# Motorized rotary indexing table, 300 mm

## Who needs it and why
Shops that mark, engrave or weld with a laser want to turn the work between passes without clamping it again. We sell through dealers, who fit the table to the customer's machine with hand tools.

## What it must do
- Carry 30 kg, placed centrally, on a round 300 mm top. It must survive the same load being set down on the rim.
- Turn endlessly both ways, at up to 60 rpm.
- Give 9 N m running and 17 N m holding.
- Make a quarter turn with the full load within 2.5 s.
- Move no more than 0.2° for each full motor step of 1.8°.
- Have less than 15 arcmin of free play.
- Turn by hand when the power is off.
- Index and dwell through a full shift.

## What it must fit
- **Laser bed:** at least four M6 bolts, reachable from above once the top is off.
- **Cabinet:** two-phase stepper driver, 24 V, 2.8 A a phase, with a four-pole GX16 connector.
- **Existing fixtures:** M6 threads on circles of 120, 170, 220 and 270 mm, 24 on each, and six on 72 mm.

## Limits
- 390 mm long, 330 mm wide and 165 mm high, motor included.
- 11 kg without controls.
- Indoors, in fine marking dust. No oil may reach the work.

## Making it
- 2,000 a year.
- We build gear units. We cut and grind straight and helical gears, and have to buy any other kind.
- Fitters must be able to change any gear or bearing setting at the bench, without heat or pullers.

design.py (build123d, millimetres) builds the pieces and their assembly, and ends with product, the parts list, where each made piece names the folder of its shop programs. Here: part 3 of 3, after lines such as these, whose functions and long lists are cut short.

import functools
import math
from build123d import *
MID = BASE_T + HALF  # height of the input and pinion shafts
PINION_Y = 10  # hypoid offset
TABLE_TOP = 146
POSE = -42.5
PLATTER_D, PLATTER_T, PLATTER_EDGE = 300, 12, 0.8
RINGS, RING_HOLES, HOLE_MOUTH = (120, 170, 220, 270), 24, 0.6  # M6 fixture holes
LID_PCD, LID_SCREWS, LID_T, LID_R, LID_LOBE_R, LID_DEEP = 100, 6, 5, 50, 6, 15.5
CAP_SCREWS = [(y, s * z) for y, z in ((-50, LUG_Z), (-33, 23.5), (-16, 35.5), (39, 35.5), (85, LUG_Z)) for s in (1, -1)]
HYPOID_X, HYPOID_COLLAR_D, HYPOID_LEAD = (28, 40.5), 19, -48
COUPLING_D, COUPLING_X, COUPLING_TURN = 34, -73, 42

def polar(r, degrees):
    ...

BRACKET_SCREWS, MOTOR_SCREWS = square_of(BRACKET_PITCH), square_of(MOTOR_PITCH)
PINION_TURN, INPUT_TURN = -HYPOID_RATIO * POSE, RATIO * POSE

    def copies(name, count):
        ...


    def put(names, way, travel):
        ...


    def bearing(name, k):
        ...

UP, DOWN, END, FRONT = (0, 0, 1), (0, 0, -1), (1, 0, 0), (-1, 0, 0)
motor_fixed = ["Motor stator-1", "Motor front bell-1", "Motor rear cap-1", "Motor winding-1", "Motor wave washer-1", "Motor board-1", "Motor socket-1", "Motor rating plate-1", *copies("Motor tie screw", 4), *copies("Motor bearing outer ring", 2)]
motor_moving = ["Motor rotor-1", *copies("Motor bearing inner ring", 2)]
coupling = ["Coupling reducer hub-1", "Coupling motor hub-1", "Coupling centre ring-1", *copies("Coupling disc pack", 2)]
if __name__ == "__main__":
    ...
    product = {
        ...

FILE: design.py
        # Bearings are pressed onto their shafts on the bench, by the inner ring. A sleeve on the far bearing's outer ring seats the input shaft;
        # the output shaft, its cover and the cartridge are pushed in by hand, and the preload holds the output bearings' outer rings.
        # The spacer is chosen for 0.01 of preload on the taper bearings, and the cover shim for 0.05 on the output bearings.
        # The other two shims follow from the mounting distances of the lapped set. Contact and backlash are tried before the end cover
        # goes on, and any shim is changed by taking off the wheel and undoing screws, with no heat and no puller.
        # The helical pinion is warmed to 120 C and slid on in mesh with its wheel, which the locknut (25 N m) clamps to the cones.
        # The seals' lips are packed with grease, and the gasket has a film of sealant.
        # The spindle screw (16 N m) and the cartridge, platter, bracket, motor and coupling screws get medium thread locker.
        # Before the plug goes in, the housing is filled to its hole with about 0.12 litres of hypoid oil, which is not drawn
        "order": [
            {"put": ["Housing-1"]},
            put("Output shim-1", UP, 90),
            {"group": "output", "steps": [
                {"put": ["Hollow shaft-1"]},
                put(bearing("Output", 1), DOWN, 35),
                put("Ring gear key-1", (*polar(-1, POSE), 0), 15),
                put("Hypoid ring gear-1", UP, 50),
                put(bearing("Output", 2), UP, 35)]},
            put("@output", UP, 95),
            put("Cover shim-1", UP, 15),
            {"group": "output cover", "steps": [{"put": ["Output cover-1"]}, put("Cover O-ring-1", DOWN, 25)]},
            put("@output cover", UP, 35),
            put(copies("Output cover screw", LID_SCREWS), UP, 25),
            {"group": "input", "steps": [{"put": ["Input shaft-1"]}, put(bearing("Input", 1), FRONT, 55), put(bearing("Far", 1), END, 60)]},
            put("@input", END, 190),
            put("Far circlip-1", END, 50),
            put("Input wave washer-1", FRONT, 45),
            put("Bore circlip-1", FRONT, 45),
            {"group": "cartridge", "steps": [
                {"put": ["Pinion cartridge-1"]},
                put("Pinion bearing cup-1", FRONT, 20),
                put("Pinion bearing cup-2", END, 20),
                put("Pinion shim-1", FRONT, 20),
                {"group": "pinion", "steps": [{"put": ["Hypoid pinion-1"]}, put("Pinion bearing cone-1", END, 60), put("Pinion spacer-1", END, 50)]},
                put("@pinion", FRONT, 60),
                put("Pinion bearing cone-2", END, 40)]},
            {**put("@cartridge", END, 40), "lead": HYPOID_LEAD, "at": [0, PINION_Y, MID]},  # the pinion screws itself into mesh
            put(copies("Cartridge screw", 4), END, 50),
            put("Helical key-1", (0, *polar(1, PINION_TURN)), 15),
            put("Helical key-2", (0, *polar(1, INPUT_TURN)), 15),
            {"group": "helical pair", "steps": [{"put": ["Helical wheel-1"]}, put("Helical pinion-1", (0, 1, 0), 15)]},
            put("@helical pair", END, 30),
            put("Pinion locknut-1", END, 15),
            put("Shaft circlip-1", END, 10),
            put(copies("Dowel", 2), END, 15),
            put("End gasket-1", END, 45),
            put("End cover-1", END, 45),
            put(copies("End cover screw", len(CAP_SCREWS)), END, 55),
            put("Input seal-1", FRONT, 40),
            put("Output seal-1", DOWN, 15),
            put("Output seal-2", UP, 15),
            put("Plug seal-1", (0, -1, 0), 15),
            put("Oil plug-1", (0, -1, 0), 20),
            {"group": "spindle", "steps": [{"put": ["Spindle-1"]}, put("Spindle key-1", (*polar(1, POSE), 0), 15)]},
            put("@spindle", UP, 100),
            put("Retaining washer-1", DOWN, 15),
            put("Spindle screw-1", DOWN, 30),
            put("Motor bracket-1", FRONT, 35),
            *[{"put": [f"Bracket screw-{k + 1}"], "path": [[-22, 0, 0], [0, 0, math.copysign(25, z)]]} for k, (_, z) in enumerate(BRACKET_SCREWS)],
            put("Base plate-1", DOWN, 25),
            put(copies("Base screw", 4), DOWN, 30),
            {"group": "motor", "steps": [
                {"put": [*motor_fixed, *motor_moving]},
                put(coupling, END, 30),
                put("Coupling screw-2", (0, *polar(-1, COUPLING_TURN)), 25)]},
            put("@motor", FRONT, 60),
            put(copies("Motor screw", 4), FRONT, 85),
            put("Coupling screw-1", (0, *polar(1, COUPLING_TURN)), 40),
            put("Platter-1", UP, 25),
            put(copies("Platter screw", 3), UP, 25),
            put("Lead clip-1", (0, 1, 0), 15),
            put("Clip screw-1", (0, 1, 0), 20),
            put("Lead plug-1", (0, 1, 0), 20),
        ],
        "show": [step for k in (1, 2, 3, 4) for step in ({"move": {"index": 90 * k}, "seconds": 1.1}, {"move": {"index": 90 * k}, "seconds": 0.4})],
        "spec": {
            "size": [None, PLATTER_D, TABLE_TOP],
            "grams": 9550,  # without oil
            "volts": 24,
            "mates": [["Platter-1", "M6"], ["Platter-1", f"PCD {RINGS[-1]}"]],
            "loads": [{"joint": "index", "newton_metres": 17}],
        },
    }
